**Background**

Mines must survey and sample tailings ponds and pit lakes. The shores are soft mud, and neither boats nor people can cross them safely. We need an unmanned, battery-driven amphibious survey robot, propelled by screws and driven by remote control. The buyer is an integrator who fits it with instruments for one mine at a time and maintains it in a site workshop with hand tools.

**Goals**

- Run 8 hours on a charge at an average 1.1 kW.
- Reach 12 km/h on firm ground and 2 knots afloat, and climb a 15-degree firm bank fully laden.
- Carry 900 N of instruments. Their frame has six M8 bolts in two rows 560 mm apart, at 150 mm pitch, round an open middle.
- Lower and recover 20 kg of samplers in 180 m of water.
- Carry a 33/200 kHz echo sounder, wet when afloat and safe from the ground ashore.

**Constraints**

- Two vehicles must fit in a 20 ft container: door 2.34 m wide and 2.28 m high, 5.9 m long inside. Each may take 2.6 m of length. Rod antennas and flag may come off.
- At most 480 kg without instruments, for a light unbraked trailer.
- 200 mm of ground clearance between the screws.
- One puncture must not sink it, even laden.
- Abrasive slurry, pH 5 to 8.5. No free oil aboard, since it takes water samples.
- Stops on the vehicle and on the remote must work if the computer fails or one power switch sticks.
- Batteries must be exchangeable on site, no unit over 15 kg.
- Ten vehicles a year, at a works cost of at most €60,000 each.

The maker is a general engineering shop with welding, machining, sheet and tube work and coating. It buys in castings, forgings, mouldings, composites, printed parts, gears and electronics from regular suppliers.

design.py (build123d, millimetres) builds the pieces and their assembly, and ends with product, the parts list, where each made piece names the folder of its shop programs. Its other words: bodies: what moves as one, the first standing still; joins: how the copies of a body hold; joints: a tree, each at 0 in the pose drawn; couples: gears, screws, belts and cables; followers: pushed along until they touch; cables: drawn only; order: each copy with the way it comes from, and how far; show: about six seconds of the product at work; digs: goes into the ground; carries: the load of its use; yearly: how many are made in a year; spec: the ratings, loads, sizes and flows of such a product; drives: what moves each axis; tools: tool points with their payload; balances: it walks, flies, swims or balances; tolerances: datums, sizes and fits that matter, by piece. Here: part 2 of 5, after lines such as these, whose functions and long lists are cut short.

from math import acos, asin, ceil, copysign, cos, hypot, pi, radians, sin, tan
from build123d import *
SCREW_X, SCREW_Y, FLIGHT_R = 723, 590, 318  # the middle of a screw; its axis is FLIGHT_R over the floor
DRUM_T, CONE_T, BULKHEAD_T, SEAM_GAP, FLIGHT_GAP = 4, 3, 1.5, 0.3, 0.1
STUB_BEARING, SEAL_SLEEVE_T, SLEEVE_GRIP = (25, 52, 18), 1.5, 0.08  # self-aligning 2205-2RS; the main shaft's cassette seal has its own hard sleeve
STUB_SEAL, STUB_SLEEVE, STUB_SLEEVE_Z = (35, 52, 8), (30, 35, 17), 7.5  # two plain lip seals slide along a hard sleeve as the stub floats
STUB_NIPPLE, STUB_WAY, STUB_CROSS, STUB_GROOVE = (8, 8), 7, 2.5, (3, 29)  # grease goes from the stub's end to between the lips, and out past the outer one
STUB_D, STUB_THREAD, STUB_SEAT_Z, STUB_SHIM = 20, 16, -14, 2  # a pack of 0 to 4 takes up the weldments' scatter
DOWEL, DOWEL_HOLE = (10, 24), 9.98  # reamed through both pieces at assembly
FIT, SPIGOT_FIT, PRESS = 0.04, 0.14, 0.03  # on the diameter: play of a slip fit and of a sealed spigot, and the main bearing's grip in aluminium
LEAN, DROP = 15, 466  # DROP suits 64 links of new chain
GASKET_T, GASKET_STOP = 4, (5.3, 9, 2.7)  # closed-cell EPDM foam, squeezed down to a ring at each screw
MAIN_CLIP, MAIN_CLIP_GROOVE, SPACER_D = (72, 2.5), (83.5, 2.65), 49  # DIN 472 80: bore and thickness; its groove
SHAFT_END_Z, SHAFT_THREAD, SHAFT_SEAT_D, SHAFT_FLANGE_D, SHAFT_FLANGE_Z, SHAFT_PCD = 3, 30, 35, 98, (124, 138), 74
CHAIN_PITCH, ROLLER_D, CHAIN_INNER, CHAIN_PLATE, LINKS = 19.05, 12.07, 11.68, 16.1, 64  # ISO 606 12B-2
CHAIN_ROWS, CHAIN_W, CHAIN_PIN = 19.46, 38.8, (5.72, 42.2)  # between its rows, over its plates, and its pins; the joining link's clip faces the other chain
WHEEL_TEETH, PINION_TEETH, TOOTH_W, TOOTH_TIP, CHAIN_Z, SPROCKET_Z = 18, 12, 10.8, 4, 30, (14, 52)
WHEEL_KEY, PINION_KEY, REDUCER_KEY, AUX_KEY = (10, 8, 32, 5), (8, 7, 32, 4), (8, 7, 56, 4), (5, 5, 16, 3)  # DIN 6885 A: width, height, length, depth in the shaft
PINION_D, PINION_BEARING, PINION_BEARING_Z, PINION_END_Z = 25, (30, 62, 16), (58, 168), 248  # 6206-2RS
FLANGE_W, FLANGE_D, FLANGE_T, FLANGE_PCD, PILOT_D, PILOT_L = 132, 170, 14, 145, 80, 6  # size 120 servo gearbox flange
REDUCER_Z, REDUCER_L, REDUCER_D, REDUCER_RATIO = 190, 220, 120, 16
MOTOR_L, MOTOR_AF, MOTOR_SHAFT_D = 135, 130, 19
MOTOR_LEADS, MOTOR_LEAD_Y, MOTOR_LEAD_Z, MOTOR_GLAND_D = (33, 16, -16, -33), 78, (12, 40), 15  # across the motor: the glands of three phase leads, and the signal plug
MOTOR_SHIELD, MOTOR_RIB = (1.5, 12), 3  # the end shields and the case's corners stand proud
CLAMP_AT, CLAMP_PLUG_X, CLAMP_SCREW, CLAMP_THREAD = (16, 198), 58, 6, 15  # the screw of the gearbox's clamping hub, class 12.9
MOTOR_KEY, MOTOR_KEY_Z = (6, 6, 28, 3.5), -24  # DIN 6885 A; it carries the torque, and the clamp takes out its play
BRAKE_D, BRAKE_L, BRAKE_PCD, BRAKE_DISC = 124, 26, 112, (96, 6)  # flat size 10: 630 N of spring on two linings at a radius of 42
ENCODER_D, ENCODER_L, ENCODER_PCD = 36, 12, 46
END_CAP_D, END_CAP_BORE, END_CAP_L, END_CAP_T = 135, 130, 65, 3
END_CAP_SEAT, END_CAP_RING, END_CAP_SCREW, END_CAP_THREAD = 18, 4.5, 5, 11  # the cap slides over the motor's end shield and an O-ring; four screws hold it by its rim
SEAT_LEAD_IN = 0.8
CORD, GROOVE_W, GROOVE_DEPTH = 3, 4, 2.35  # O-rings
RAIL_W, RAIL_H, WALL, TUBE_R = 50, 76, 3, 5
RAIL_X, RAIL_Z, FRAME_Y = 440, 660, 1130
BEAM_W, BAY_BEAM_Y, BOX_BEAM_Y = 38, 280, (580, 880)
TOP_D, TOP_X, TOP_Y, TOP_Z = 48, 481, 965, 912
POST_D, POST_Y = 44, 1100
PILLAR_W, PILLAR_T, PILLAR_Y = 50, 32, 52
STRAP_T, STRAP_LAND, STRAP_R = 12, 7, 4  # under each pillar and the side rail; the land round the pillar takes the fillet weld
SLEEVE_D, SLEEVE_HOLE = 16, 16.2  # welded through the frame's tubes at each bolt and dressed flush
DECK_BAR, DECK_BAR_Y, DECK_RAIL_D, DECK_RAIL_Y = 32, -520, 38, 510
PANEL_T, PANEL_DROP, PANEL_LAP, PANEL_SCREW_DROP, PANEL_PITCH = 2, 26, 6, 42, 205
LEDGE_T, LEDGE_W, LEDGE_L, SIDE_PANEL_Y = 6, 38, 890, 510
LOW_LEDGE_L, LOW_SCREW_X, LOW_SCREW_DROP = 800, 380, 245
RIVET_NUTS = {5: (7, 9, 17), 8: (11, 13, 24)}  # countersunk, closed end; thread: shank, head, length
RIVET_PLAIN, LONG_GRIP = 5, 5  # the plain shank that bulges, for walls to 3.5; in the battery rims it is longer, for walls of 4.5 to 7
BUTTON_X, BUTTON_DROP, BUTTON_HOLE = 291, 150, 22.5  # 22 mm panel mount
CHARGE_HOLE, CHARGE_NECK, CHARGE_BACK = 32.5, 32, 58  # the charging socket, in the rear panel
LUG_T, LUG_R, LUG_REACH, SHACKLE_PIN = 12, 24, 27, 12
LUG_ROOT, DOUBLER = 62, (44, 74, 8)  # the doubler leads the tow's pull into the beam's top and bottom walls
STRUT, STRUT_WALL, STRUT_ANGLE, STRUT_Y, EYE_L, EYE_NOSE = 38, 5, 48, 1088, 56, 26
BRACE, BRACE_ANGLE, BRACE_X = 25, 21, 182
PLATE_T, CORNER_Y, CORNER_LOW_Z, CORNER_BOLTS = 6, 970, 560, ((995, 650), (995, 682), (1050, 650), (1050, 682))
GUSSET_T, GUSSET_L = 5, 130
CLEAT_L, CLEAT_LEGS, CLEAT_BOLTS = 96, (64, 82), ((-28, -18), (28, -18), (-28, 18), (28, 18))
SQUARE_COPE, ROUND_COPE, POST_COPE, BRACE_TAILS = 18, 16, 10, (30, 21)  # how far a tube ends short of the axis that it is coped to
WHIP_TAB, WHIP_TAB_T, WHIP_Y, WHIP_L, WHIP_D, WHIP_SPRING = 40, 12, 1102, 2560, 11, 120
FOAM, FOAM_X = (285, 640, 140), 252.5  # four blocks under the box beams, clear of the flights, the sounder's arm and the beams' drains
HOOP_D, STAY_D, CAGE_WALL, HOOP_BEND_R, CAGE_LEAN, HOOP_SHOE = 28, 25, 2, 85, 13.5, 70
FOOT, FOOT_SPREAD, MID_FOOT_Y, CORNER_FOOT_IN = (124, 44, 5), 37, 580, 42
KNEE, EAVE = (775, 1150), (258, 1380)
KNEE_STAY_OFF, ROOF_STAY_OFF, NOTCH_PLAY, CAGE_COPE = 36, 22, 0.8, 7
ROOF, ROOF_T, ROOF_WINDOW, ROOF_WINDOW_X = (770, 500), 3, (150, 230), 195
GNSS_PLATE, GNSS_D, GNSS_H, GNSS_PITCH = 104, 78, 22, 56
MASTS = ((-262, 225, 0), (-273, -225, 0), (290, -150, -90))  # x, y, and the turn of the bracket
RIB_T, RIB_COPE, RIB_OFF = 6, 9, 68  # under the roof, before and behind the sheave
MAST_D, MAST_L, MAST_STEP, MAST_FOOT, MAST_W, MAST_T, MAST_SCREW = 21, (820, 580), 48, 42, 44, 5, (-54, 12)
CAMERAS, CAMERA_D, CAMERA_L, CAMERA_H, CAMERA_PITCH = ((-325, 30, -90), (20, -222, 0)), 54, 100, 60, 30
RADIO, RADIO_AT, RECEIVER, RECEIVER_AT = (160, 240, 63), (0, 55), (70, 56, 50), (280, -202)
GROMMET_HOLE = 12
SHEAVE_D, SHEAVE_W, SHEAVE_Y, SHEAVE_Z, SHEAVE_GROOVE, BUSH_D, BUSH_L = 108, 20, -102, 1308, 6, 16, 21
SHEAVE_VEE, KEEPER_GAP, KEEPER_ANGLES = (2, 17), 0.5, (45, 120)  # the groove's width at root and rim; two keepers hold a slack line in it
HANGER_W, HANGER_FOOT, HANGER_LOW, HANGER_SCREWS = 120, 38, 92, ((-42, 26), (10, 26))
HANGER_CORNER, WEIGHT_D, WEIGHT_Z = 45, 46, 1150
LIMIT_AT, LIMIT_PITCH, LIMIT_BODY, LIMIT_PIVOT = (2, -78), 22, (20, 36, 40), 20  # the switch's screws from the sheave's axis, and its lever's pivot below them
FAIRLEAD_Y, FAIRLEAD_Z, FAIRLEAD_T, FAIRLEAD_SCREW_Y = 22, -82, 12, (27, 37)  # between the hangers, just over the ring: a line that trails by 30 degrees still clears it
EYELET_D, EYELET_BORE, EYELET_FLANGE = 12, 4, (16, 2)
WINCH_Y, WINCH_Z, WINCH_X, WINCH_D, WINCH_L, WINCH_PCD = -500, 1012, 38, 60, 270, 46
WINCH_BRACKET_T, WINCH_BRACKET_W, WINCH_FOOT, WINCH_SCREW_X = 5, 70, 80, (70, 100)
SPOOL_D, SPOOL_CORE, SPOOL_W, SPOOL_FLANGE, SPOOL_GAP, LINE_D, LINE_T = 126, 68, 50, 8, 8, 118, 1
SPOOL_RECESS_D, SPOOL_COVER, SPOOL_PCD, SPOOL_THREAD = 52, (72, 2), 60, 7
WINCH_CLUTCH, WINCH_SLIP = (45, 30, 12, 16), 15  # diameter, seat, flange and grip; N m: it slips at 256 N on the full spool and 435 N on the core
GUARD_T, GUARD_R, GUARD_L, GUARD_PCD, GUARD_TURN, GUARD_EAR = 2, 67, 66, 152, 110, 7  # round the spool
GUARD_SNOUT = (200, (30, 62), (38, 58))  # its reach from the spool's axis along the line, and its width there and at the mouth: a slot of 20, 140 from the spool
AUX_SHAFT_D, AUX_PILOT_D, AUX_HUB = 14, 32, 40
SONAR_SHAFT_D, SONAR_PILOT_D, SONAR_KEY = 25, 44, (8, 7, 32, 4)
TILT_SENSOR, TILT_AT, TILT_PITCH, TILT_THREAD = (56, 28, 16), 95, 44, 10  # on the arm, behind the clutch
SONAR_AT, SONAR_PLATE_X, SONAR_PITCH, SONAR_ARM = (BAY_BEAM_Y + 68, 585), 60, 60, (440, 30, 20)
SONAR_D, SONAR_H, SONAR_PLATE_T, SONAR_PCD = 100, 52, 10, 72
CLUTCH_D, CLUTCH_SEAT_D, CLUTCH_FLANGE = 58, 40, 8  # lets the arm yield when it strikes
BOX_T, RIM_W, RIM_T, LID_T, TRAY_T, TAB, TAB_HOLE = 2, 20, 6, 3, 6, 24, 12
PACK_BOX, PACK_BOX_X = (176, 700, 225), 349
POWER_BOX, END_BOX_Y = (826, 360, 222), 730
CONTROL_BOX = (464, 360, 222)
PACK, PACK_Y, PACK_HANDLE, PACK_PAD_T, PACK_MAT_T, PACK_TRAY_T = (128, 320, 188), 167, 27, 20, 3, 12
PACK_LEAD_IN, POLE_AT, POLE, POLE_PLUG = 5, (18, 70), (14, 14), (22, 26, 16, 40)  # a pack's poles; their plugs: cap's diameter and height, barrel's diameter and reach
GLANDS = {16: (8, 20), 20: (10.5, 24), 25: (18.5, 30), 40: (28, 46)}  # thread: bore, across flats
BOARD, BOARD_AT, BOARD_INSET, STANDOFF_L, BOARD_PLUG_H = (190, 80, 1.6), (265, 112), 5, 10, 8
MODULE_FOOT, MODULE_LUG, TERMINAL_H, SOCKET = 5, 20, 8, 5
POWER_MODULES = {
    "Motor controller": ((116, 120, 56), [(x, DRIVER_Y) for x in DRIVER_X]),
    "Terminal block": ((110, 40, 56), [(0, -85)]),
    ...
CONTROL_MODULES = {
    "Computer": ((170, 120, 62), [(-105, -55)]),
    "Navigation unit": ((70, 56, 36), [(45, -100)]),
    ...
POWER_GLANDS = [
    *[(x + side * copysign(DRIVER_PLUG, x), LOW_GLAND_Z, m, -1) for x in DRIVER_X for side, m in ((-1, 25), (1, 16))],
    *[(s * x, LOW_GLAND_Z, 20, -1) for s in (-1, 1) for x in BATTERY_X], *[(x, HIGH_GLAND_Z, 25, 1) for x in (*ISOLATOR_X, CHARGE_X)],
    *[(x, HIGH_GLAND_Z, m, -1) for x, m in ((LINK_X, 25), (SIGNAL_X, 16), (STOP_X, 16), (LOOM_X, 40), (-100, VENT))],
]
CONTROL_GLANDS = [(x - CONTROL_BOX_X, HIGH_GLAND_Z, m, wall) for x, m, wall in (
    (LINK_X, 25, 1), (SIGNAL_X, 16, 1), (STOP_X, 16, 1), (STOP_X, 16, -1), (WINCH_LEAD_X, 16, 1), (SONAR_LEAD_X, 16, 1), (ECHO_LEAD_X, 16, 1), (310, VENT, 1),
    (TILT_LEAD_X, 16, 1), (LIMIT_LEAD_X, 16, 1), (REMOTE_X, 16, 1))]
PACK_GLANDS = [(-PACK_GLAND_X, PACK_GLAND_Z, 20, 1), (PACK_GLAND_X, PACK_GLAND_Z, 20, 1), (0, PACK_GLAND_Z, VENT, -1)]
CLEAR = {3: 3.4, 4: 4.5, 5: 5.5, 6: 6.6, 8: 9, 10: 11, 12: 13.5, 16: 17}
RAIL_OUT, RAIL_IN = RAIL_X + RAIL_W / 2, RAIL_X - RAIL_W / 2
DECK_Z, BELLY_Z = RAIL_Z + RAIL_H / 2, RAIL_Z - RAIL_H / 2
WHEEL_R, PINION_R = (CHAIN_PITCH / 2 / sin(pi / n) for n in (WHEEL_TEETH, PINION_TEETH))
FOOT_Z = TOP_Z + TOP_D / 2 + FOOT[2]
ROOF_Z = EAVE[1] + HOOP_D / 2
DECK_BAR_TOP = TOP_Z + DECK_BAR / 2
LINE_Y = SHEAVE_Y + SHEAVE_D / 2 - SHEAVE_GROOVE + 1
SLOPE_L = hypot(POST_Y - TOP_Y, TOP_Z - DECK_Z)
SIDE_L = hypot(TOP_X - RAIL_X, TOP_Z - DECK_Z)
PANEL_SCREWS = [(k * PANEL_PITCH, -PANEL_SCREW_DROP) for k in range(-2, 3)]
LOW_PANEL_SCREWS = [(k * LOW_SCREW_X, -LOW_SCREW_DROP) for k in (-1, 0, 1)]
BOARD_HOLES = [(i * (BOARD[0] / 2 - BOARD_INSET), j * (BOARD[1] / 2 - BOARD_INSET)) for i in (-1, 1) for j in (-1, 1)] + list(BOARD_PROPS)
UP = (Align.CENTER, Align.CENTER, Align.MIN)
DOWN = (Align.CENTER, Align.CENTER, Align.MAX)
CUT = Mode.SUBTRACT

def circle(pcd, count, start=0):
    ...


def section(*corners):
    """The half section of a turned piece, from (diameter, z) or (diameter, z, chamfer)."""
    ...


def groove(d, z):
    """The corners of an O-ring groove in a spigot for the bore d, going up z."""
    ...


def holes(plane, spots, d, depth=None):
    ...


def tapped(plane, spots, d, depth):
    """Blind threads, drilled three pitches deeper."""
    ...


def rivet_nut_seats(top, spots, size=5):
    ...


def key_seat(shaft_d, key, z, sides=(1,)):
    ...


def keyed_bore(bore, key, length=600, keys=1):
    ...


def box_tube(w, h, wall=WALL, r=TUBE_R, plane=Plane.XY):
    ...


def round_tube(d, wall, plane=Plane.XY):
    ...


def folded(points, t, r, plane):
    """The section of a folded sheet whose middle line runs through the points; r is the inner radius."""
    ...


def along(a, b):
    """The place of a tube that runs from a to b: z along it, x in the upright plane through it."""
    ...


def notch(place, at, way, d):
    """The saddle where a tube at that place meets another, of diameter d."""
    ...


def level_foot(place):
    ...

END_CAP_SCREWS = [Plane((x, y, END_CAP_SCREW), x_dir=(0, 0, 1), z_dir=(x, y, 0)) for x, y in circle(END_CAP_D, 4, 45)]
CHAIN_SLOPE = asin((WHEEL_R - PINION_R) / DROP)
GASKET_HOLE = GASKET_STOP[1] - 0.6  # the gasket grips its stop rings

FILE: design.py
def make_pillar_strap():  # welded all round, it holds the side rail's section square against the drop housing's torque; x = 0 on the rail's inner face
    with BuildPart() as strap:
        with BuildSketch():
            RectangleRounded(RAIL_W + PILLAR_T + STRAP_LAND, PILLAR_W + 2 * STRAP_LAND, STRAP_R, align=(Align.MIN, Align.CENTER))
        extrude(amount=STRAP_T)
    return strap.part


def make_deck_bar():
    with BuildPart() as bar:
        extrude(box_tube(DECK_BAR, DECK_BAR, r=4, plane=Plane.YZ), TOP_X - SQUARE_COPE, both=True)
        holes(Plane.XZ, [(-TOP_X, 0), (TOP_X, 0)], TOP_D + SEAM_GAP)
        holes(Plane.XY, [(x, 0) for x in WINCH_SCREW_X], SLEEVE_HOLE)
    return bar.part


def make_deck_rail():
    with BuildPart() as rail:
        extrude(round_tube(DECK_RAIL_D, CAGE_WALL, Plane.YZ), TOP_X - ROUND_COPE, both=True)
        holes(Plane.XZ, [(-TOP_X, 0), (TOP_X, 0)], TOP_D + SEAM_GAP)
    return rail.part


def sloping_panel(socket):
    """y runs up the slope, from the level of the top rail's axis."""
    low = SLOPE_L + 10
    top, bottom = (TOP_X + PANEL_LAP - (TOP_X - RAIL_X) * drop / SLOPE_L for drop in (PANEL_DROP, low))
    with BuildPart() as panel:
        with BuildSketch() as outline:
            Polygon((-bottom, -low), (bottom, -low), (top, -PANEL_DROP), (-top, -PANEL_DROP), align=None)
            fillet(outline.vertices(), 5)
        extrude(amount=PANEL_T)
        holes(Plane.XY, PANEL_SCREWS + LOW_PANEL_SCREWS, CLEAR[6])
        holes(Plane.XY, [(BUTTON_X, -BUTTON_DROP)], BUTTON_HOLE)
        if socket:
            holes(Plane.XY, [(-BUTTON_X, -BUTTON_DROP)], CHARGE_HOLE)
    return panel.part


def make_end_panel():
    return sloping_panel(False)


def make_rear_panel():
    return sloping_panel(True)


def make_panel_ledge():
    top = ((TOP_D / 2) ** 2 - (POST_D / 2 - LEDGE_T) ** 2) ** 0.5 + 0.1
    with BuildPart() as ledge:
        with Locations((0, -top, 0)):
            Box(LEDGE_L, LEDGE_W, LEDGE_T, align=(Align.CENTER, Align.MAX, Align.MAX))
        holes(Plane.XY, PANEL_SCREWS, 6)
    return ledge.part


def make_lower_ledge():  # stands on the end beam
    foot = SLOPE_L + (POST_D / 2 - LEDGE_T) * (POST_Y - TOP_Y) / (TOP_Z - DECK_Z)
    with BuildPart() as ledge:
        with Locations((0, -foot, 0)):
            Box(LOW_LEDGE_L, LEDGE_W, LEDGE_T, align=(Align.CENTER, Align.MIN, Align.MAX))
        holes(Plane.XY, LOW_PANEL_SCREWS, 6)
    return ledge.part


def make_side_panel():
    """x runs along the rover, y up from the level of the top rail's axis."""
    top, low = 10, SIDE_L - 4.5
    ends = [TOP_Y + PANEL_LAP + (POST_Y - TOP_Y) * drop / SIDE_L for drop in (top, low)]
    with BuildPart() as panel:
        with BuildSketch() as outline:
            Polygon((SIDE_PANEL_Y, -low), (ends[1], -low), (ends[0], -top), (SIDE_PANEL_Y, -top), align=None)
            fillet(outline.vertices(), 3)
        extrude(amount=PANEL_T / 2, both=True)
    return panel.part


def make_tow_lug():
    root = DOUBLER[2] - LUG_REACH
    with BuildPart() as lug:
        with BuildSketch():
            with BuildLine():
                Polyline((0, LUG_R), (root, LUG_ROOT / 2), (root, -LUG_ROOT / 2), (0, -LUG_R))
                ThreePointArc((0, -LUG_R), (LUG_R, 0), (0, LUG_R))
            make_face()
            Circle(SHACKLE_PIN / 2 + 0.25, mode=CUT)
        extrude(amount=LUG_T / 2, both=True)
    return lug.part


def make_lug_doubler():
    with BuildPart() as doubler:
        with BuildSketch():
            RectangleRounded(*DOUBLER[:2], 4)
        extrude(amount=DOUBLER[2])
    return doubler.part


def make_foam_block():  # glued under two box beams; it keeps a punctured rover afloat
    with BuildPart() as block:
        Box(*FOAM, align=DOWN)
    return block.part


def make_whip_tab():
    with BuildPart() as tab:
        with BuildSketch():
            Circle(WHIP_TAB / 2)
            Rectangle(WHIP_TAB / 2, WHIP_TAB, align=(Align.MIN, Align.CENTER))
        extrude(amount=-WHIP_TAB_T)
        holes(Plane.XY, [(0, 0)], 12)
    return tab.part


# ---------------------------------------------------------------- struts; x up the strut from the screw's axis, z along the screw
STRUT_L = (SCREW_X - RAIL_OUT - PLATE_T) / cos(radians(STRUT_ANGLE))
STRUT_PLANE = Plane((SCREW_X, 0, FLIGHT_R), x_dir=(-cos(radians(STRUT_ANGLE)), 0, sin(radians(STRUT_ANGLE))), z_dir=(0, -1, 0))  # its y points down and inward


def make_strut():
    with BuildPart() as strut:
        extrude(box_tube(STRUT, STRUT, STRUT_WALL, r=4, plane=Plane.YZ.offset(EYE_L - EYE_NOSE)), STRUT_L + STRUT)
        split(bisect_by=Plane((STRUT_L, 0, 0), z_dir=(-cos(radians(STRUT_ANGLE)), -sin(radians(STRUT_ANGLE)), 0)), keep=Keep.TOP)
    return strut.part


def make_strut_eye():
    with BuildPart() as eye:
        with BuildSketch() as outline:
            with Locations((-EYE_NOSE, 0)):
                Rectangle(EYE_L, STRUT + 4, align=(Align.MIN, Align.CENTER))
            fillet(outline.vertices().group_by(Axis.X)[0], 12)
        extrude(amount=STRUT / 2, both=True)
        holes(Plane.XY, [(0, 0)], STUB_D)
        chamfer([e for e in eye.edges().filter_by(GeomType.CIRCLE) if abs(e.radius - STUB_D / 2) < 0.01], SEAT_LEAD_IN)
        holes(Plane.XZ.offset(STRUT / 2 + 2), [(0, 0)], 10, STRUT / 2 + 2)  # for the bolt that locks the stub
    return eye.part


BRACE_PLANE = Plane((BRACE_X, 0, BELLY_Z - PLATE_T), x_dir=(cos(radians(BRACE_ANGLE)), 0, -sin(radians(BRACE_ANGLE))), z_dir=(0, -1, 0))
BRACE_L = (STRUT_PLANE.to_local_coords(BRACE_PLANE.origin).Y - STRUT / 2) / sin(radians(STRUT_ANGLE - BRACE_ANGLE))


def make_strut_brace():
    meet = radians(STRUT_ANGLE - BRACE_ANGLE)
    with BuildPart() as brace:
        extrude(box_tube(BRACE, BRACE, r=3, plane=Plane.YZ.offset(-BRACE_TAILS[0])), BRACE_L + sum(BRACE_TAILS))
        split(bisect_by=Plane((0, 0, 0), z_dir=(sin(radians(BRACE_ANGLE)), -cos(radians(BRACE_ANGLE)), 0)), keep=Keep.TOP)
        split(bisect_by=Plane((BRACE_L, 0, 0), z_dir=(-sin(meet), -cos(meet), 0)), keep=Keep.TOP)
    return brace.part


def make_strut_gusset():
    with BuildPart() as gusset:
        with BuildSketch():
            Polygon((0, 0), (0, STRUT_Y - STRUT / 2 - CORNER_Y), (-8, STRUT_Y - STRUT / 2 - CORNER_Y), (-GUSSET_L, 6), (-GUSSET_L, 0), align=None)
        extrude(amount=GUSSET_T / 2, both=True)
    return gusset.part


def make_corner_plate():
    """x along the rover, y up; it also closes the end beam."""
    with BuildPart() as plate:
        with BuildSketch() as outline:
            Polygon((CORNER_Y - 4, DECK_Z - 1), (CORNER_Y - 4, BELLY_Z - 14), (STRUT_Y - STRUT, CORNER_LOW_Z), (FRAME_Y - 12, CORNER_LOW_Z), (FRAME_Y, BELLY_Z), (FRAME_Y, DECK_Z - 1), align=None)
            fillet(outline.vertices(), 4)
        extrude(amount=PLATE_T / 2, both=True)
        holes(Plane.XY, CORNER_BOLTS, CLEAR[8])
    return plate.part


def make_brace_cleat():
    """An angle along X, its back at the origin, with legs along Y and Z."""
    with BuildPart() as cleat:
        with BuildSketch(Plane.YZ):
            Rectangle(CLEAT_LEGS[0], PLATE_T, align=Align.MIN)
            Rectangle(PLATE_T, CLEAT_LEGS[1], align=Align.MIN)
        extrude(amount=CLEAT_L / 2, both=True)
        holes(Plane.XZ, [(x, z + PLATE_T + RAIL_H / 2) for x, z in CLEAT_BOLTS], CLEAR[8])
    return cleat.part


# ---------------------------------------------------------------- cage
def on_cage(y, z):
    return Vector(TOP_X - (z - FOOT_Z) * tan(radians(CAGE_LEAN)), y, z)


def hoop_corners(end):
    """Foot, knee and eave of a hoop toward that end, and the eave at the other."""
    return [on_cage(end * y, z) for y, z in ((TOP_Y, FOOT_Z), KNEE, EAVE, (-EAVE[0], EAVE[1]))]


def hoop_path():
    """The hoop's middle line from shoe to shoe, about the middle between its feet."""
    front, rear = ([p - on_cage(0, FOOT_Z) for p in hoop_corners(end)[:3]] for end in (-1, 1))
    for half in (front, rear):
        half[0] += (half[1] - half[0]).normalized() * HOOP_SHOE
    return front + rear[::-1]


def make_hoop():
    with BuildPart() as hoop:
        with BuildLine() as path:
            FilletPolyline(*hoop_path(), radius=HOOP_BEND_R)
        sweep(round_tube(HOOP_D, CAGE_WALL, Plane(hoop_path()[0], z_dir=hoop_path()[1] - hoop_path()[0])), path.wire())
    return hoop.part


def shoe_place(end):
    return along(*hoop_corners(end)[:2])


def make_hoop_shoe():  # butt welded to the hoop and dressed flush; it takes up the bender's scatter
    with BuildPart() as shoe:
        extrude(round_tube(HOOP_D, CAGE_WALL, Plane.XY.offset(-HOOP_D)), HOOP_SHOE + HOOP_D)
        level_foot(shoe_place(1))
    return shoe.part


def apex(end, k):
    """The middle of the hoop's bend at corner k, and the way it runs there."""
    a, b, c = hoop_corners(end)[k - 1:k + 2]
    before, after = (b - a).normalized(), (c - b).normalized()
    return b + (after - before).normalized() * HOOP_BEND_R * (1 / cos(acos(before.dot(after)) / 2) - 1), (before + after).normalized()


def cage_bar(k):
    spot, way = apex(-1, k)
    with BuildPart() as bar:
        extrude(round_tube(STAY_D, CAGE_WALL, Plane.YZ), spot.X - CAGE_COPE, both=True)
        for s in (-1, 1):
            notch(Plane.XY, Vector(s * spot.X, 0, 0), Vector(s * way.X, way.Y, way.Z), HOOP_D + NOTCH_PLAY)
    return bar.part


def make_knee_bar():
    return cage_bar(1)


def make_roof_bar():
    return cage_bar(2)


def stay_line(end, k):
    """A stay's place, the point where it meets the hoop below corner k, and the way the hoop runs there."""
    below, corner = hoop_corners(end)[k - 1:k + 1]
    way = (below - corner).normalized()
    head = corner + way * (KNEE_STAY_OFF, ROOF_STAY_OFF)[k - 1]
    return along(on_cage(end * (MID_FOOT_Y + (FOOT_SPREAD, -FOOT_SPREAD)[k - 1]), FOOT_Z), head), head, way


def cage_stay(end, k):
    place, head, way = stay_line(end, k)
    with BuildPart() as stay:
        extrude(round_tube(STAY_D, CAGE_WALL, Plane.XY.offset(-STAY_D)), (head - place.origin).length + STAY_D - CAGE_COPE)
        level_foot(place)
        notch(place, head, way, HOOP_D + SEAM_GAP)
    return stay.part


def make_left_knee_stay():
    return cage_stay(-1, 1)


def make_right_knee_stay():
    return cage_stay(1, 1)


def make_left_roof_stay():
    return cage_stay(-1, 2)


def make_right_roof_stay():
    return cage_stay(1, 2)


def make_cage_foot():  # tacked to the cage while bolted to its frame
    with BuildPart() as foot:
        with BuildSketch():
            RectangleRounded(*FOOT[:2], 10)
        extrude(amount=-FOOT[2])
        holes(Plane.XY, [(0, 0)], CLEAR[8] + 1)
    return foot.part


def spots(places, points):
    return [(place * Pos(*point)).position for place in places for point in points]


MAST_PLACES = [Pos(x, y) * Rot(0, 0, turn) for x, y, turn in MASTS]
MAST_SCREWS = [(MAST_SCREW[0], s * MAST_SCREW[1]) for s in (-1, 1)]
CAMERA_PLACES = [Pos(x, y) * Rot(0, 0, turn) for x, y, turn in CAMERAS]
CAMERA_SCREWS = [(0, s * CAMERA_PITCH / 2) for s in (-1, 1)]
RADIO_SCREWS = [(RADIO_AT[0] + i * (RADIO[0] / 2 - 15), RADIO_AT[1] + j * (RADIO[1] / 2 - 15)) for i in (-1, 1) for j in (-1, 1)]
RECEIVER_SCREWS = [(RECEIVER_AT[0] + s * (RECEIVER[0] / 2 - 12), RECEIVER_AT[1]) for s in (-1, 1)]
HANGER_HOLES = [(s * (BUSH_L / 2 + out), SHEAVE_Y + y) for s in (-1, 1) for y, out in HANGER_SCREWS]


def make_roof_plate():
    with BuildPart() as roof:
        with BuildSketch():
            RectangleRounded(*ROOF, 20)
            with Locations((-ROOF_WINDOW_X, 20), (ROOF_WINDOW_X, 20)):
                RectangleRounded(*ROOF_WINDOW, 25, mode=CUT)
        extrude(amount=ROOF_T)
        holes(Plane.XY, spots(MAST_PLACES, MAST_SCREWS) + spots(CAMERA_PLACES, CAMERA_SCREWS) + RADIO_SCREWS + RECEIVER_SCREWS + HANGER_HOLES, CLEAR[5])
        holes(Plane.XY, [m[:2] for m in MASTS], GROMMET_HOLE)  # for the antenna leads
    return roof.part


def make_roof_rib():
    half = on_cage(0, EAVE[1]).X
    with BuildPart() as rib:
        with BuildSketch():
            Rectangle(2 * (half - RIB_COPE), HOOP_D)
            with Locations((-half, 0), (half, 0)):
                Circle((HOOP_D + SEAM_GAP) / 2, mode=CUT)
        extrude(amount=RIB_T / 2, both=True)
    return rib.part


GNSS_SCREWS = [(0, s * GNSS_PITCH / 2) for s in (-1, 1)]


def make_gnss_plate():
    with BuildPart() as plate:
        with BuildSketch():
            Circle(GNSS_PLATE / 2)
        extrude(amount=ROOF_T)
        holes(Plane.XY, GNSS_SCREWS, CLEAR[5])
    return plate.part


def make_antenna_bracket():
    t, web = MAST_T, -30
    with BuildPart() as bracket:
        extrude(folded([(web - MAST_FOOT + 6, t / 2), (web, t / 2), (web, MAST_STEP - t / 2), (20, MAST_STEP - t / 2)], t, 1.5 * t, Plane.XZ), MAST_W / 2, both=True)
        holes(Plane.XY, MAST_SCREWS, CLEAR[5])
        holes(Plane.XY, [(0, 0)], 16.5)  # N-type bulkhead
    return bracket.part


LIMIT_SCREWS = [(LIMIT_AT[0] + s * LIMIT_PITCH / 2, LIMIT_AT[1]) for s in (-1, 1)]
FAIRLEAD_SCREWS = [(y, FAIRLEAD_Z + FAIRLEAD_T / 2) for y in FAIRLEAD_SCREW_Y]
KEEPERS = [((SHEAVE_D / 2 + KEEPER_GAP + BUSH_D / 2) * cos(radians(a)), (SHEAVE_D / 2 + KEEPER_GAP + BUSH_D / 2) * sin(radians(a))) for a in KEEPER_ANGLES]


def sheave_hanger(side):
    """The sheave's axis is X; the inner face lies at x = 0."""
    t, top = ROOF_T, ROOF_Z - SHEAVE_Z - ROOF_T / 2
    with BuildPart() as hanger:
        extrude(folded([(side * t / 2, -HANGER_LOW), (side * t / 2, top), (side * HANGER_FOOT, top)], t, t, Plane.XZ), HANGER_W / 2, both=True)
        with BuildSketch(Plane.YZ):
            y, step = HANGER_W / 2, HANGER_LOW + FAIRLEAD_Z
            Polygon((-y, HANGER_CORNER - HANGER_LOW), (-y, -HANGER_LOW), (HANGER_CORNER - y, -HANGER_LOW), align=None)
            Polygon((FAIRLEAD_Y - step, -HANGER_LOW), (y, -HANGER_LOW), (y, FAIRLEAD_Z), (FAIRLEAD_Y, FAIRLEAD_Z), align=None)
        extrude(amount=t, both=True, mode=CUT)
        holes(Plane.YZ, [(0, 0), *KEEPERS], CLEAR[8])
        holes(Plane.YZ, LIMIT_SCREWS + FAIRLEAD_SCREWS, CLEAR[4])
        holes(Plane.XY, [(side * out, y) for y, out in HANGER_SCREWS], CLEAR[5])
    return hanger.part


def make_left_hanger():
    return sheave_hanger(1)


def make_right_hanger():
    return sheave_hanger(-1)


def make_fairlead():  # from the sheave's axis; it takes the side pull of a trailing line, and keeps it off the limit lever
    with BuildPart() as block:
        with Locations((0, FAIRLEAD_Y, FAIRLEAD_Z)):
            Box(BUSH_L, HANGER_W / 2 - FAIRLEAD_Y, FAIRLEAD_T, align=(Align.CENTER, Align.MIN, Align.MIN))
        holes(Plane.XY, [(0, LINE_Y - SHEAVE_Y)], EYELET_D + 0.1)
        holes(Plane.YZ, FAIRLEAD_SCREWS, 4)
    return block.part


def make_sheave():
    w, root, floor, rim = SHEAVE_W / 2, SHEAVE_D - 2 * SHEAVE_GROOVE, SHEAVE_VEE[0] / 2, SHEAVE_VEE[1] / 2
    with BuildPart() as sheave:
        revolve(section((BUSH_D, -w, 0.5), (SHEAVE_D, -w, 0.5), (SHEAVE_D, -rim), (root, -floor), (root, floor), (SHEAVE_D, rim), (SHEAVE_D, w, 0.5), (BUSH_D, w, 0.5)), Axis.Z)
    return sheave.part


def make_roller_bush():  # the sheave's axle, and its two keepers
    with BuildPart() as bush:
        revolve(section((8.4, -BUSH_L / 2), (BUSH_D - 0.2, -BUSH_L / 2, 0.5), (BUSH_D - 0.2, BUSH_L / 2, 0.5), (8.4, BUSH_L / 2)), Axis.Z)
    return bush.part


# ---------------------------------------------------------------- winch and sonar
GUARD_SCREWS = circle(GUARD_PCD, 3, GUARD_TURN)


def guard_seat(x):
    """Where the spool guard meets the winch bracket, with an ear for each screw."""
    with BuildSketch(Plane.YZ.offset(x)) as seat:
        Circle(GUARD_R + GUARD_T)
        with PolarLocations(GUARD_PCD / 2, 3, GUARD_TURN):
            Circle(GUARD_EAR)
            Rectangle(2 * GUARD_EAR, 2 * GUARD_EAR, align=(Align.MAX, Align.CENTER))
    return seat.sketch


def guard_outline(x, more, reach):
    """Round the spool, and up along the line to the sheave."""
    run, (_, foot, mouth) = Vector(SHEAVE_Y - WINCH_Y, SHEAVE_Z - WINCH_Z).normalized(), GUARD_SNOUT
    corners = [(0, foot[0] - more), (reach, mouth[0] - more), (reach, mouth[1] + more), (0, foot[1] + more)]
    with BuildSketch(Plane.YZ.offset(x)) as outline:
        Circle(GUARD_R + more)
        Polygon(*[(u * run.X - s * run.Y, u * run.Y + s * run.X) for u, s in corners], align=None)
    return outline.sketch


def make_spool_guard():
    """Its axes are the winch bracket's, which closes its open side. Its slots of 4 show only the spool's flange; those over the line are still to come. It drains below."""
    t, seat = GUARD_T, -WINCH_BRACKET_T
    end = seat - GUARD_L
    with BuildPart() as guard:
        extrude(guard_outline(end, t, GUARD_SNOUT[0]), GUARD_L)
        extrude(guard_seat(seat - t), t)
        extrude(guard_outline(end + t, 0, GUARD_SNOUT[0] + 1), GUARD_L - 2 * t, mode=CUT)
        with BuildSketch(Plane.YZ.offset(seat - 2 * t)):
            Circle(GUARD_R)
        extrude(amount=3 * t, mode=CUT)
        with BuildSketch(Plane.YZ.offset(end)):
            with Locations(*[(0, z) for z in range(-48, 49, 12)]):
                SlotOverall(80, 4)
        extrude(amount=t, mode=CUT)
        holes(Plane.XY.offset(1 - GUARD_R), [(end / 2 + x, 0) for x in (-20, 0, 20)], 4, 2 * t)
        holes(Plane.YZ, GUARD_SCREWS, CLEAR[4])
    return guard.part


def make_winch_bracket():
    """The winch's axis is X, and the motor's face lies at x = 0."""
    t, low = WINCH_BRACKET_T, DECK_BAR_TOP - WINCH_Z + WINCH_BRACKET_T / 2
    with BuildPart() as bracket:
        extrude(folded([(-t / 2, WINCH_BRACKET_W / 2), (-t / 2, low), (WINCH_FOOT, low)], t, 1.5 * t, Plane.XZ), WINCH_BRACKET_W / 2, both=True)
        extrude(guard_seat(-t), t)  # its round head closes the spool guard
        holes(Plane.YZ, GUARD_SCREWS, 4)
        holes(Plane.YZ, [(0, 0)], AUX_PILOT_D + 0.3)
        holes(Plane.YZ, circle(WINCH_PCD + 2, 4, 45), CLEAR[5])
        holes(Plane.XY, [(x - WINCH_X, DECK_BAR_Y - WINCH_Y) for x in WINCH_SCREW_X], CLEAR[8])
    return bracket.part


SPOOL_WEB = (WINCH_CLUTCH[2], WINCH_CLUTCH[2] + WINCH_CLUTCH[3])
SPOOL_SCREWS = circle(SPOOL_PCD, 3)


def make_spool():
    """z from the face toward the motor. The slip clutch lies inside it, and grips its web."""
    f, w, seat, (low, high) = SPOOL_FLANGE, SPOOL_W, WINCH_CLUTCH[1], SPOOL_WEB
    with BuildPart() as spool:
        revolve(section((seat, low, 0.5), (SPOOL_RECESS_D, low), (SPOOL_RECESS_D, 0, 0.5), (SPOOL_D, 0, 1), (SPOOL_D, f), (SPOOL_CORE, f), (SPOOL_CORE, w - f), (SPOOL_D, w - f), (SPOOL_D, w, 1),
                        (SPOOL_RECESS_D, w, 0.5), (SPOOL_RECESS_D, high), (seat, high, 0.5)), Axis.Z)
        tapped(Plane.XY.offset(w), SPOOL_SCREWS, 3, SPOOL_THREAD)
    return spool.part


def make_spool_cover():  # keeps the mud off the clutch
    with BuildPart() as cover:
        Cylinder(SPOOL_COVER[0] / 2, SPOOL_COVER[1], align=UP)
        holes(Plane.XY, SPOOL_SCREWS, CLEAR[3])
    return cover.part


SONAR_SCREWS = [(i * SONAR_PITCH / 2, j * SONAR_PITCH / 2) for i in (-1, 1) for j in (-1, 1)]


def make_sonar_plate():  # x along the rover and y up, from the pivot
    root, top = BAY_BEAM_Y + BEAM_W / 2 - SONAR_AT[0], DECK_Z - TUBE_R - SONAR_AT[1]
    with BuildPart() as plate:
        with BuildSketch():
            Polygon((root, top), (root, -44), (44, -44), (44, 44), (root + 20, top), align=None)
        extrude(amount=SONAR_PLATE_T)
        holes(Plane.XY, [(0, 0)], SONAR_PILOT_D + 0.3)
        holes(Plane.XY, SONAR_SCREWS, CLEAR[5])
    return plate.part


TILT_SCREWS = [(TILT_AT + s * TILT_PITCH / 2, 0) for s in (-1, 1)]


def make_sonar_arm():  # it yields either way; its own sensor tells where it stands after the clutch has slipped
    length, w, t = SONAR_ARM
    with BuildPart() as arm:
        with BuildSketch():
            Circle(CLUTCH_D / 2 + 1)
            Rectangle(length, w, align=(Align.MIN, Align.CENTER))
        extrude(amount=t)
        holes(Plane.XY, [(0, 0)], CLUTCH_SEAT_D)
        tapped(Plane.XY.offset(t), TILT_SCREWS, 4, TILT_THREAD)
    return arm.part


def make_sonar_pad():
    with BuildPart() as pad:
        Cylinder(SONAR_D / 2, PLATE_T, align=UP)
        holes(Plane.XY, circle(SONAR_PCD, 4, 45), CLEAR[6])
    return pad.part


# ---------------------------------------------------------------- boxes; z from the underside, the middle at the origin
def box_tabs(size):
    reach = BAY_BEAM_Y if size == PACK_BOX else (BOX_BEAM_Y[1] - BOX_BEAM_Y[0]) / 2
    return [(i * (size[0] / 2 + TAB_HOLE), j * reach) for i in (-1, 1) for j in (-1, 1)]


def lid_screws(size):
    x, y = (v / 2 - RIM_W / 2 - 1 for v in size[:2])
    nx, ny = (ceil(v / 180) for v in size[:2])
    return [(x * (2 * i / nx - 1), y * (2 * j / ny - 1)) for i in range(nx + 1) for j in range(ny + 1) if i in (0, nx) or j in (0, ny)]


def box_tub(size, glands):
    """Floor and two walls in one; the floor's tabs take the screws outside the sealed room."""
    (w, length, h), t = size, BOX_T
    y = length / 2 - t / 2
    with BuildPart() as tub:
        extrude(folded([(-y, h), (-y, t / 2), (y, t / 2), (y, h)], t, t, Plane.YZ), w / 2, both=True)
        with BuildSketch():
            with Locations(*{(0, y) for _, y in box_tabs(size)}):
                RectangleRounded(w + 2 * TAB - 2, 30, 6)
        extrude(amount=t)
        holes(Plane.XY, box_tabs(size), CLEAR[5] + 1)
        for x, z, thread, wall in glands:
            holes(Plane((x, wall * length / 2, z), z_dir=(0, wall, 0)), [(0, 0)], thread + 0.4, t)
    return tub.part


def box_side(size):
    with BuildPart() as side:
        with BuildSketch() as outline:
            with Locations((0, BOX_T)):
                Rectangle(size[1] - 2 * BOX_T - SEAM_GAP, size[2] - BOX_T, align=(Align.CENTER, Align.MIN))
            fillet(outline.vertices().group_by(Axis.Y)[0], BOX_T + 0.5)
        extrude(amount=BOX_T / 2, both=True)
    return side.part


def box_top(size, t, hole, open_):
    with BuildPart() as sheet:
        with BuildSketch():
            RectangleRounded(size[0] + 2, size[1] + 2, 3)
            if open_:
                RectangleRounded(size[0] - 2 * RIM_W, size[1] - 2 * RIM_W, 4, mode=CUT)
        extrude(amount=t)
        holes(Plane.XY, lid_screws(size), hole) if hole else rivet_nut_seats(t, lid_screws(size))
    return sheet.part


def make_battery_tub():
    return box_tub(PACK_BOX, PACK_GLANDS)


def make_power_tub():
    return box_tub(POWER_BOX, POWER_GLANDS)

def make_control_tub():
    return box_tub(CONTROL_BOX, CONTROL_GLANDS)


def make_battery_side():
    return box_side(PACK_BOX)


def make_box_side():
    return box_side(POWER_BOX)


def make_battery_rim():  # the packs are swapped on site, so its threads are rivet nuts
    return box_top(PACK_BOX, RIM_T, None, True)


def make_power_rim():
    return box_top(POWER_BOX, RIM_T, 5, True)


def make_control_rim():
    return box_top(CONTROL_BOX, RIM_T, 5, True)


def make_battery_gasket():
    return box_top(PACK_BOX, GASKET_T, GASKET_HOLE, True)


def make_power_gasket():
    return box_top(POWER_BOX, GASKET_T, GASKET_HOLE, True)


def make_control_gasket():
    return box_top(CONTROL_BOX, GASKET_T, GASKET_HOLE, True)


def make_battery_lid():
    return box_top(PACK_BOX, LID_T, CLEAR[5], False)


def make_power_lid():
    return box_top(POWER_BOX, LID_T, CLEAR[5], False)


def make_control_lid():
    return box_top(CONTROL_BOX, LID_T, CLEAR[5], False)


def make_battery_tray():  # its windows lead the packs in and locate them
    with BuildPart() as tray:
        with BuildSketch():
            RectangleRounded(PACK[0] + 28, 2 * PACK_Y + PACK[1] + 28, 6)
            with Locations((0, -PACK_Y), (0, PACK_Y)):
                RectangleRounded(PACK[0] + 2, PACK[1] + 2, 9, mode=CUT)
        extrude(amount=PACK_TRAY_T)
        chamfer([edge for window in tray.faces().sort_by(Axis.Z)[-1].inner_wires() for edge in window.edges()], PACK_LEAD_IN)
    return tray.part


def make_battery_pad():  # under the lid; it presses on a pack's handle
    with BuildPart() as pad:
        with BuildSketch():
            RectangleRounded(PACK[0] - 10, 60, 6)
        extrude(amount=-PACK_PAD_T)
    return pad.part


def make_battery_mat():
    with BuildPart() as mat:
        with BuildSketch():
            RectangleRounded(*PACK[:2], 8)
        extrude(amount=PACK_MAT_T)
    return mat.part


def module_screws(size):
    """Bought electrics have a lug at each end of their longer side."""
    reach = max(size[:2]) / 2 + MODULE_LUG / 2
    return [(s * reach, 0) if size[0] > size[1] else (0, s * reach) for s in (-1, 1)]


def tray_screws(modules):
    return [(x + u, y + v) for size, places in modules.values() for x, y in places for u, v in module_screws(size)]


def equipment_tray(size, modules, standoffs):  # spreads the electrics' heat into the floor
    with BuildPart() as tray:
        with BuildSketch():
            RectangleRounded(size[0] - 34, size[1] - 44, 10)
        extrude(amount=TRAY_T)
        holes(Plane.XY, tray_screws(modules), 4)
        if standoffs:
            holes(Plane((*BOARD_AT, 0)), standoffs, 3)
    return tray.part


def make_power_tray():
    return equipment_tray(POWER_BOX, POWER_MODULES, BOARD_HOLES)


def make_control_tray():
    return equipment_tray(CONTROL_BOX, CONTROL_MODULES, [])


def make_stop_board():  # switches both contactors and the four brakes behind the stop button
    with BuildPart() as board:
        Box(*BOARD, align=UP)
        holes(Plane.XY, BOARD_HOLES, 3.2)
    return board.part


# ---------------------------------------------------------------- bought parts
CAP_HEAD = {3: 5.5, 4: 7, 5: 8.5, 6: 10, 8: 13}
BUTTON_HEAD = {3: (5.7, 1.65), 4: (7.6, 2.2), 5: (9.5, 2.75), 6: (10.5, 3.3)}
WASHER = (8.4, 16, 1.6)
HEXAGON = {4: (7, 2.8, 3.2, 5), 5: (8, 3.5, 4.7, 6.2), 6: (10, 4, 5.2, 7), 8: (13, 5.3, 6.8, 9.2), 10: (16, 6.4, 8.4, 11.4), 16: (24, 10, 14.8, 19.6)}  # flats, head, nut, nut with insert


def hexagon(flats, z0, z1, mode=Mode.ADD):
    with BuildSketch(Plane.XY.offset(z0)) as six:
        RegularPolygon(flats / 2, 6, major_radius=False)
    extrude(six.sketch, z1 - z0, mode=mode)


def make_cap_screw(d, length):
    with BuildPart() as screw:
        revolve(section((0, -length), (d, -length, d / 12), (d, 0), (CAP_HEAD[d], 0), (CAP_HEAD[d], d, d / 10), (0, d)), Axis.Z)
        hexagon(0.78 * d, 0.45 * d, d, CUT)
    return screw.part


def make_button_screw(d, length):
    head, h = BUTTON_HEAD[d]
    with BuildPart() as screw:
        revolve(section((0, -length), (d, -length, d / 12), (d, 0), (head, 0), (head, 0.15 * h), (0.85 * head, 0.6 * h), (0.5 * head, h), (0, h)), Axis.Z)
        hexagon(0.6 * d, 0.3 * h, h, CUT)
    return screw.part


def make_hex_bolt(d, length):
    with BuildPart() as bolt:
        revolve(section((0, -length), (d, -length, 0.6), (d, 0), (0, 0)), Axis.Z)
        hexagon(HEXAGON[d][0], 0, HEXAGON[d][1])
    return bolt.part


def make_lock_nut(d):
    flats, _, body, whole = HEXAGON[d]
    with BuildPart() as nut:
        hexagon(flats, 0, body)
        Cylinder(0.45 * flats, whole, align=UP)
        holes(Plane.XY, [(0, 0)], d)
    return nut.part


def make_rivet_nut(d, longer=0):
    shank, head, length = RIVET_NUTS[d]
    plain, length = RIVET_PLAIN + longer, length + longer
    with BuildPart() as nut:
        revolve(section((0, -length), (shank, -length, 0.5), (shank, (shank - head) / 2), (head, 0), (d + 0.4, 0), (d + 0.4, -plain), (d, -plain), (d, 1.5 - length), (0, 1.5 - length)), Axis.Z)
    return nut.part


def make_dowel():
    d, length = DOWEL
    with BuildPart() as dowel:
        revolve(section((0, 0), (d, 0, 0.8), (d, length, 0.8), (0, length)), Axis.Z)
    return dowel.part


def make_ring(bore, outside, width):
    with BuildPart() as ring:
        extrude(round_tube(outside, (outside - bore) / 2), width)
    return ring.part


def race(size):
    return size[0] + 0.32 * (size[1] - size[0])


def make_inner_ring(size, split_at=None):
    bore, outside, w = size[0], split_at or race(size), size[2]
    with BuildPart() as ring:
        revolve(section((bore, 0, 0.6), (outside, 0), (outside, w), (bore, w, 0.6)), Axis.Z)
    return ring.part


def make_outer_ring(size, split_at=None):
    bore, outside, w = (split_at or race(size)) + 0.6, size[1], size[2]
    with BuildPart() as ring:
        revolve(section((bore, 0), (outside, 0, 0.6), (outside, w, 0.6), (bore, w)), Axis.Z)
    return ring.part


def make_seal_sleeve(size):  # its bore is lined with rubber, and grips the shaft
    return make_ring(size[0] - SLEEVE_GRIP, size[0] + 2 * SEAL_SLEEVE_T, size[2])


def make_lip_seal(size):
    bore, outside, w = size[0] + 2 * SEAL_SLEEVE_T, *size[1:]
    with BuildPart() as seal:
        revolve(section((bore + 3, 0), (outside, 0, 0.6), (outside, w, 0.6), (bore + 3, w), (bore - 0.4, 0.8 * w), (bore + 3, 0.5 * w), (bore - 0.4, 0.2 * w)), Axis.Z)
    return seal.part


def make_stub_seal():  # its lip points outward, against the slurry
    bore, outside, w = STUB_SEAL
    with BuildPart() as seal:
        revolve(section((bore + 1, 0), (outside, 0, 0.5), (outside, w), (outside - 4, w), (outside - 4, 2), (bore + 5, 2), (bore + 4, 0.9 * w), (bore + 1.5, 0.9 * w),
                        (bore - 0.4, 0.8 * w), (bore + 1, 0.4 * w)), Axis.Z)
    return seal.part


def make_stub_sleeve():
    bore, outside, w = STUB_SLEEVE
    with BuildPart() as sleeve:
        revolve(section((bore, 0, 0.3), (outside, 0, 0.8), (outside, w, 0.3), (bore, w, 0.3)), Axis.Z)
        holes(Plane.YZ.offset(outside / 2), [(0, w / 2)], STUB_CROSS, outside / 2)
    return sleeve.part


def o_ring_bore(seat):
    return int(seat - 2 * GROOVE_DEPTH)


def make_o_ring(bore, cord=CORD):
    with BuildPart() as ring:
        Torus((bore + cord) / 2, cord / 2)
    return ring.part


def make_circlip():
    with BuildPart() as clip:
        extrude(round_tube(31, 3.55), -1.2)
        with Locations((14, 0, 0)):
            Box(8, 3, 4, mode=CUT)
    return clip.part


def make_bore_circlip():
    (bore, t), outside = MAIN_CLIP, MAIN_CLIP_GROOVE[0]
    with BuildPart() as clip:
        extrude(round_tube(outside, (outside - bore) / 2), -t)
        Box(outside, 18, 3 * t, align=(Align.MIN, Align.CENTER, Align.CENTER), mode=CUT)
    return clip.part


def make_grease_nipple(d):
    with BuildPart() as nipple:
        revolve(section((0, -5.5), (d, -5.5, 0.5), (d, 0), (4.5, 0), (4.5, 6), (6.5, 7.5), (4, 10.5), (0, 10.5)), Axis.Z)
        hexagon(d + 1, 0, 3)
    return nipple.part


def make_key(shaft_d, key):
    with BuildPart() as part:
        with BuildSketch(Plane.YZ.offset(shaft_d / 2 - key[3])):
            SlotOverall(key[2], key[0], rotation=90)
        extrude(amount=key[1])
    return part.part


def make_shaft_nut():
    with BuildPart() as nut:
        extrude(round_tube(44, (44 - SHAFT_THREAD) / 2), -10.7)
        with PolarLocations(22, 4):
            Box(4, 5, 30, mode=CUT)
    return nut.part


def make_sprocket(teeth, pitch_r, bore, key, hub_d, gap_at):
    seat = 0.505 * ROLLER_D
    with BuildPart() as wheel:
        with BuildSketch(*(Plane.XY.offset(CHAIN_Z + (s * CHAIN_ROWS - TOOTH_W) / 2) for s in (-1, 1))):
            Circle(pitch_r + TOOTH_TIP)
            with PolarLocations(pitch_r, teeth, gap_at):
                Circle(seat, mode=CUT)
                Polygon((-2.2, -0.93 * seat), (6, -1.5 * seat), (6, 1.5 * seat), (-2.2, 0.93 * seat), align=None, mode=CUT)
        extrude(amount=TOOTH_W)
        revolve(section((0, SPROCKET_Z[0]), (hub_d, SPROCKET_Z[0], 1), (hub_d, SPROCKET_Z[1], 1), (0, SPROCKET_Z[1])), Axis.Z)
        keyed_bore(bore, key, keys=2)
    return wheel.part


def chain_rollers():
    """Where the pins lie: round the wheel, up the two runs and round the pinion."""
    low = [(WHEEL_R * sin(2 * pi * k / WHEEL_TEETH), -WHEEL_R * cos(2 * pi * k / WHEEL_TEETH)) for k in range(6)]
    high = [(PINION_R * sin(2 * pi * k / PINION_TEETH), DROP + PINION_R * cos(2 * pi * k / PINION_TEETH)) for k in range(3, -1, -1)]
    steps = LINKS // 2 - len(low) - len(high) + 2
    half = low + [tuple(a + (b - a) * k / steps for a, b in zip(low[-1], high[0])) for k in range(1, steps)] + high
    return half + [(-x, y) for x, y in half[1:-1]]


def make_chain():
    slope = CHAIN_SLOPE
    with BuildPart() as chain:
        with BuildSketch(Plane.XY.offset(CHAIN_Z)):
            for more, mode in ((CHAIN_PLATE / 2, Mode.ADD), (-CHAIN_PLATE / 2, CUT)):
                low, high = WHEEL_R + more, PINION_R + more
                with BuildLine():
                    a, b = (low * cos(slope), low * sin(slope)), (high * cos(slope), DROP + high * sin(slope))
                    Line(a, b)
                    ThreePointArc(b, (0, DROP + high), (-b[0], b[1]))
                    Line((-b[0], b[1]), (-a[0], a[1]))
                    ThreePointArc((-a[0], a[1]), (0, -low), a)
                make_face(mode=mode)
        extrude(amount=CHAIN_W / 2, both=True)
        with Locations(*((0, 0, CHAIN_Z + s * CHAIN_ROWS / 2) for s in (-1, 1))):
            Box(4 * WHEEL_R, 4 * DROP, CHAIN_INNER, mode=CUT)
        with Locations(*((x, y, CHAIN_Z) for x, y in chain_rollers())):
            Cylinder(ROLLER_D / 2, CHAIN_ROWS + CHAIN_INNER + 1)
            Cylinder(CHAIN_PIN[0] / 2, CHAIN_PIN[1])
    return chain.part


def servo_flange(z, t, turn):
    with BuildSketch(Plane.XY.offset(z)) as flange:
        Rectangle(FLANGE_W, FLANGE_W, rotation=turn)
        Circle(FLANGE_D / 2, mode=Mode.INTERSECT)
    extrude(flange.sketch, t)


CLAMP = Plane((0, -CLAMP_AT[0], CLAMP_AT[1]), x_dir=(0, 1, 0), z_dir=(1, 0, 0))


def make_reducer_case():
    """z from its output flange."""
    length, d = REDUCER_L, REDUCER_D
    with BuildPart() as case:
        revolve(section((0, 0.2 - PILOT_L), (PILOT_D - FIT, 0.2 - PILOT_L, 0.5), (PILOT_D - FIT, 0), (d - 8, 0), (d - 8, 44), (d, 44, 2), (d, 110), (d - 3, 110), (d - 3, 114),
                        (d, 114), (d, 178, 2), (d - 6, 178), (d - 6, length), (0, length)), Axis.Z)
        servo_flange(0, FLANGE_T, 0)
        servo_flange(length - FLANGE_T, FLANGE_T, 45)
        revolve(section((0, -PILOT_L), (46, -PILOT_L), (46, 60), (100, 60), (100, 170), (40, 170), (40, 184), (66, 184), (66, length - PILOT_L), (PILOT_D, length - PILOT_L), (PILOT_D, length), (0, length)), Axis.Z, mode=CUT)
        holes(Plane.XY.offset(FLANGE_T), circle(FLANGE_PCD, 4, 45), CLEAR[8], FLANGE_T)
        holes(Plane.XY.offset(length), circle(FLANGE_PCD, 4), 8, FLANGE_T)
        with Locations(CLAMP.offset(30)):
            Cylinder(8, CLAMP_PLUG_X - 30, align=UP)
        holes(CLAMP.offset(CLAMP_PLUG_X), [(0, 0)], 12, CLAMP_PLUG_X)
    return case.part


def make_reducer_output():
    """The last planet carrier with its hollow keyed shaft."""
    with BuildPart() as output:
        revolve(section((0, -2), (45.9, -2), (45.9, 60.2), (98, 60.2), (98, 115), (0, 115)), Axis.Z)
        keyed_bore(PINION_D, REDUCER_KEY, 2 * (PINION_END_Z - REDUCER_Z + 4), keys=2)
    return output.part


def make_reducer_input():
    """The first sun wheel with the keyed clamping hub for the motor's shaft."""
    end = REDUCER_L - PILOT_L - 2
    with BuildPart() as sun:
        revolve(section((0, 115.5), (26, 115.5), (26, 150), (46, 150), (46, 169.8), (39.9, 169.8), (39.9, 186), (52, 186), (52, end), (MOTOR_SHAFT_D, end, 0.5),
                        (MOTOR_SHAFT_D, end - 36), (0, end - 36)), Axis.Z)
        with Locations((0, 0, 186)):
            Box(1.5, 40, 40, align=(Align.CENTER, Align.MAX, Align.MIN), mode=CUT)
        with Locations((0, 0, end)):
            keyed_bore(MOTOR_SHAFT_D, MOTOR_KEY, 2 * 36)
        for top, d, depth in ((0, CLAMP_SCREW, CLAMP_THREAD), (30, CLEAR[CLAMP_SCREW], 30), (36, CAP_HEAD[CLAMP_SCREW] + 1, 30)):
            holes(CLAMP.offset(top), [(0, 0)], d, depth)
    return sun.part


SHIELD_Z = MOTOR_L - END_CAP_SEAT
SHIELD_TAPS = [Plane(Pos(0, 0, SHIELD_Z) * Location(screw)).offset((END_CAP_BORE - END_CAP_D) / 2) for screw in END_CAP_SCREWS]


def make_motor_stator():
    """Case, winding and end shields; z from its flange."""
    with BuildPart() as motor:
        (proud, shield), spigot = MOTOR_SHIELD, END_CAP_BORE - SPIGOT_FIT
        with BuildSketch():
            RegularPolygon(MOTOR_AF / 2 - proud, 8, major_radius=False, rotation=22.5)
            with PolarLocations(MOTOR_AF / 2 / cos(pi / 8) - MOTOR_RIB - 0.5, 8, 22.5):
                Circle(MOTOR_RIB)
        extrude(amount=SHIELD_Z)
        with BuildSketch(Plane.XY, Plane.XY.offset(SHIELD_Z - shield)):
            RegularPolygon(MOTOR_AF / 2, 8, major_radius=False, rotation=22.5)
        extrude(amount=shield)
        revolve(section((0, SHIELD_Z - 3), (END_CAP_D, SHIELD_Z - 3), (END_CAP_D, SHIELD_Z), (spigot, SHIELD_Z), *groove(END_CAP_BORE, MOTOR_L - END_CAP_RING), (spigot, MOTOR_L, 1), (0, MOTOR_L)), Axis.Z)
        servo_flange(0, FLANGE_T - 2, 45)
        Cylinder((PILOT_D - FIT) / 2, PILOT_L - 1, align=DOWN)
        with Locations(*((x, MOTOR_LEAD_Y, MOTOR_LEAD_Z[0]) for x in MOTOR_LEADS)):  # the phase leads are potted in their glands, and plug in at the controller
            Cylinder(MOTOR_GLAND_D / 2, MOTOR_LEAD_Z[1] - MOTOR_LEAD_Z[0], align=UP)
            Box(MOTOR_GLAND_D - 4, 30, 16, align=(Align.CENTER, Align.MAX, Align.MIN))
        revolve(section((0, -PILOT_L), (25, -PILOT_L), (25, 16), (80, 16), (80, MOTOR_L - 16), (25, MOTOR_L - 16), (25, MOTOR_L), (0, MOTOR_L)), Axis.Z, mode=CUT)
        holes(Plane.XY.offset(FLANGE_T - 2), circle(FLANGE_PCD, 4), CLEAR[8], FLANGE_T)
        holes(Plane.XY.offset(MOTOR_L), circle(BRAKE_PCD, 3), 5, 11)
        for tap in SHIELD_TAPS:
            holes(tap, [(0, 0)], 4, END_CAP_THREAD)
    return motor.part


def make_motor_rotor():
    back, tail = MOTOR_L - 16.2, MOTOR_L + BRAKE_L + ENCODER_L - 3
    with BuildPart() as rotor:
        revolve(section((0, -42), (MOTOR_SHAFT_D, -42, 1), (MOTOR_SHAFT_D, -4), (24.9, -4), (24.9, 16.2), (78.4, 16.2), (78.4, back), (24.9, back), (24.9, MOTOR_L),
                        (15, MOTOR_L), (15, MOTOR_L + 12), (8, MOTOR_L + 12), (8, tail, 0.5), (0, tail)), Axis.Z)
        key_seat(MOTOR_SHAFT_D, MOTOR_KEY, MOTOR_KEY_Z)
    return rotor.part


def make_brake_coil():
    room, armature = BRAKE_DISC[0] + 2, BRAKE_DISC[1] + 2.2
    with BuildPart() as brake:
        revolve(section((room, 0), (BRAKE_D, 0), (BRAKE_D, BRAKE_L, 1), (30, BRAKE_L), (30, armature), (room, armature)), Axis.Z)
        holes(Plane.XY, circle(BRAKE_PCD, 3), CLEAR[5])
        holes(Plane.XY.offset(BRAKE_L), circle(ENCODER_PCD, 2, 90), 3, 8)
    return brake.part


def make_brake_disc():
    with BuildPart() as disc:
        extrude(round_tube(BRAKE_DISC[0], (BRAKE_DISC[0] - 15) / 2, Plane.XY.offset(2)), BRAKE_DISC[1])
    return disc.part


def make_encoder():
    with BuildPart() as encoder:
        with BuildSketch():
            SlotCenterToCenter(ENCODER_PCD, 9, rotation=90)
        extrude(amount=3)
        Cylinder(ENCODER_D / 2, ENCODER_L, align=UP)
        Cylinder(5, ENCODER_L - 2, align=UP, mode=CUT)
        holes(Plane.XY, circle(ENCODER_PCD, 2, 90), CLEAR[3])
    return encoder.part


def make_plug(d, length, flats, h):
    """A vent or a sealing plug."""
    with BuildPart() as plug:
        hexagon(flats, 0, h)
        Cylinder(d / 2, length, align=DOWN)
    return plug.part


def make_gland(thread):
    bore, flats = GLANDS[thread]
    with BuildPart() as gland:
        revolve(section((0, -10), (thread, -10), (thread, 0), (flats - 2, 0), (flats - 2, 26, 3), (0, 26)), Axis.Z)
        hexagon(flats, 0, 5)
        hexagon(flats, 10, 19)
        holes(Plane.XY, [(0, 0)], bore)
    return gland.part


def make_panel_nut(thread, flats):
    with BuildPart() as nut:
        hexagon(flats, -5, 0)
        holes(Plane.XY, [(0, 0)], thread)
    return nut.part


def make_stop_button():
    with BuildPart() as button:
        revolve(section((0, -50), (20, -50), (20, -14), (22, -14), (22, 0), (32, 0), (32, 9, 1), (20, 9), (20, 16), (42, 16, 1), (42, 26), (34, 32), (18, 35), (0, 35)), Axis.Z)
    return button.part


ISOLATOR_STUDS = (36, 11, -32)


def make_isolator():
    """Its body lies behind the panel, and its neck comes through it."""
    with BuildPart() as switch:
        revolve(section((0, -52), (62, -52, 3), (62, -PANEL_T), (22, -PANEL_T), (22, 12), (14, 12), (14, 30), (0, 30)), Axis.Z)
        with Locations((0, 0, 18)):
            Box(20, 6, 18, align=UP)
        with Locations((-ISOLATOR_STUDS[0], 0, ISOLATOR_STUDS[2])):
            Box(16, 2 * ISOLATOR_STUDS[1] + 20, 22, align=(Align.MIN, Align.CENTER, Align.CENTER))  # the two studs under their cover
    return switch.part


def make_charge_socket():
    """Its body lies behind the panel; a screw cap closes its neck."""
    with BuildPart() as inlet:
        revolve(section((0, -CHARGE_BACK), (44, -CHARGE_BACK, 3), (44, -PANEL_T), (CHARGE_NECK, -PANEL_T), (CHARGE_NECK, 12), (CHARGE_NECK - 4, 12), (CHARGE_NECK - 4, 26, 2), (0, 26)), Axis.Z)
    return inlet.part


def make_shackle():
    ear, drop, r = LUG_T / 2 + 7, 60, 26
    with BuildPart() as bow:
        with BuildLine() as path:
            FilletPolyline((10, 0, -ear), (26, 0, -ear), (drop, 0, -r - 6), (drop + r, 0, -r / 2), (drop + r, 0, r / 2), (drop, 0, r + 6), (26, 0, ear), (10, 0, ear), radius=20)
        with BuildSketch(Plane((10, 0, -ear), z_dir=(1, 0, 0))):
            Circle(5.5)
        sweep(path=path.wire())
        with Locations((0, 0, -ear), (0, 0, ear)):
            Cylinder(15, 12.6)
        holes(Plane.XY, [(0, 0)], SHACKLE_PIN)
        holes(Plane.XY.offset(2 * ear), [(0, 0)], SHACKLE_PIN + 0.6, 2 * ear)
    return bow.part


SHACKLE_W = LUG_T + 26.6
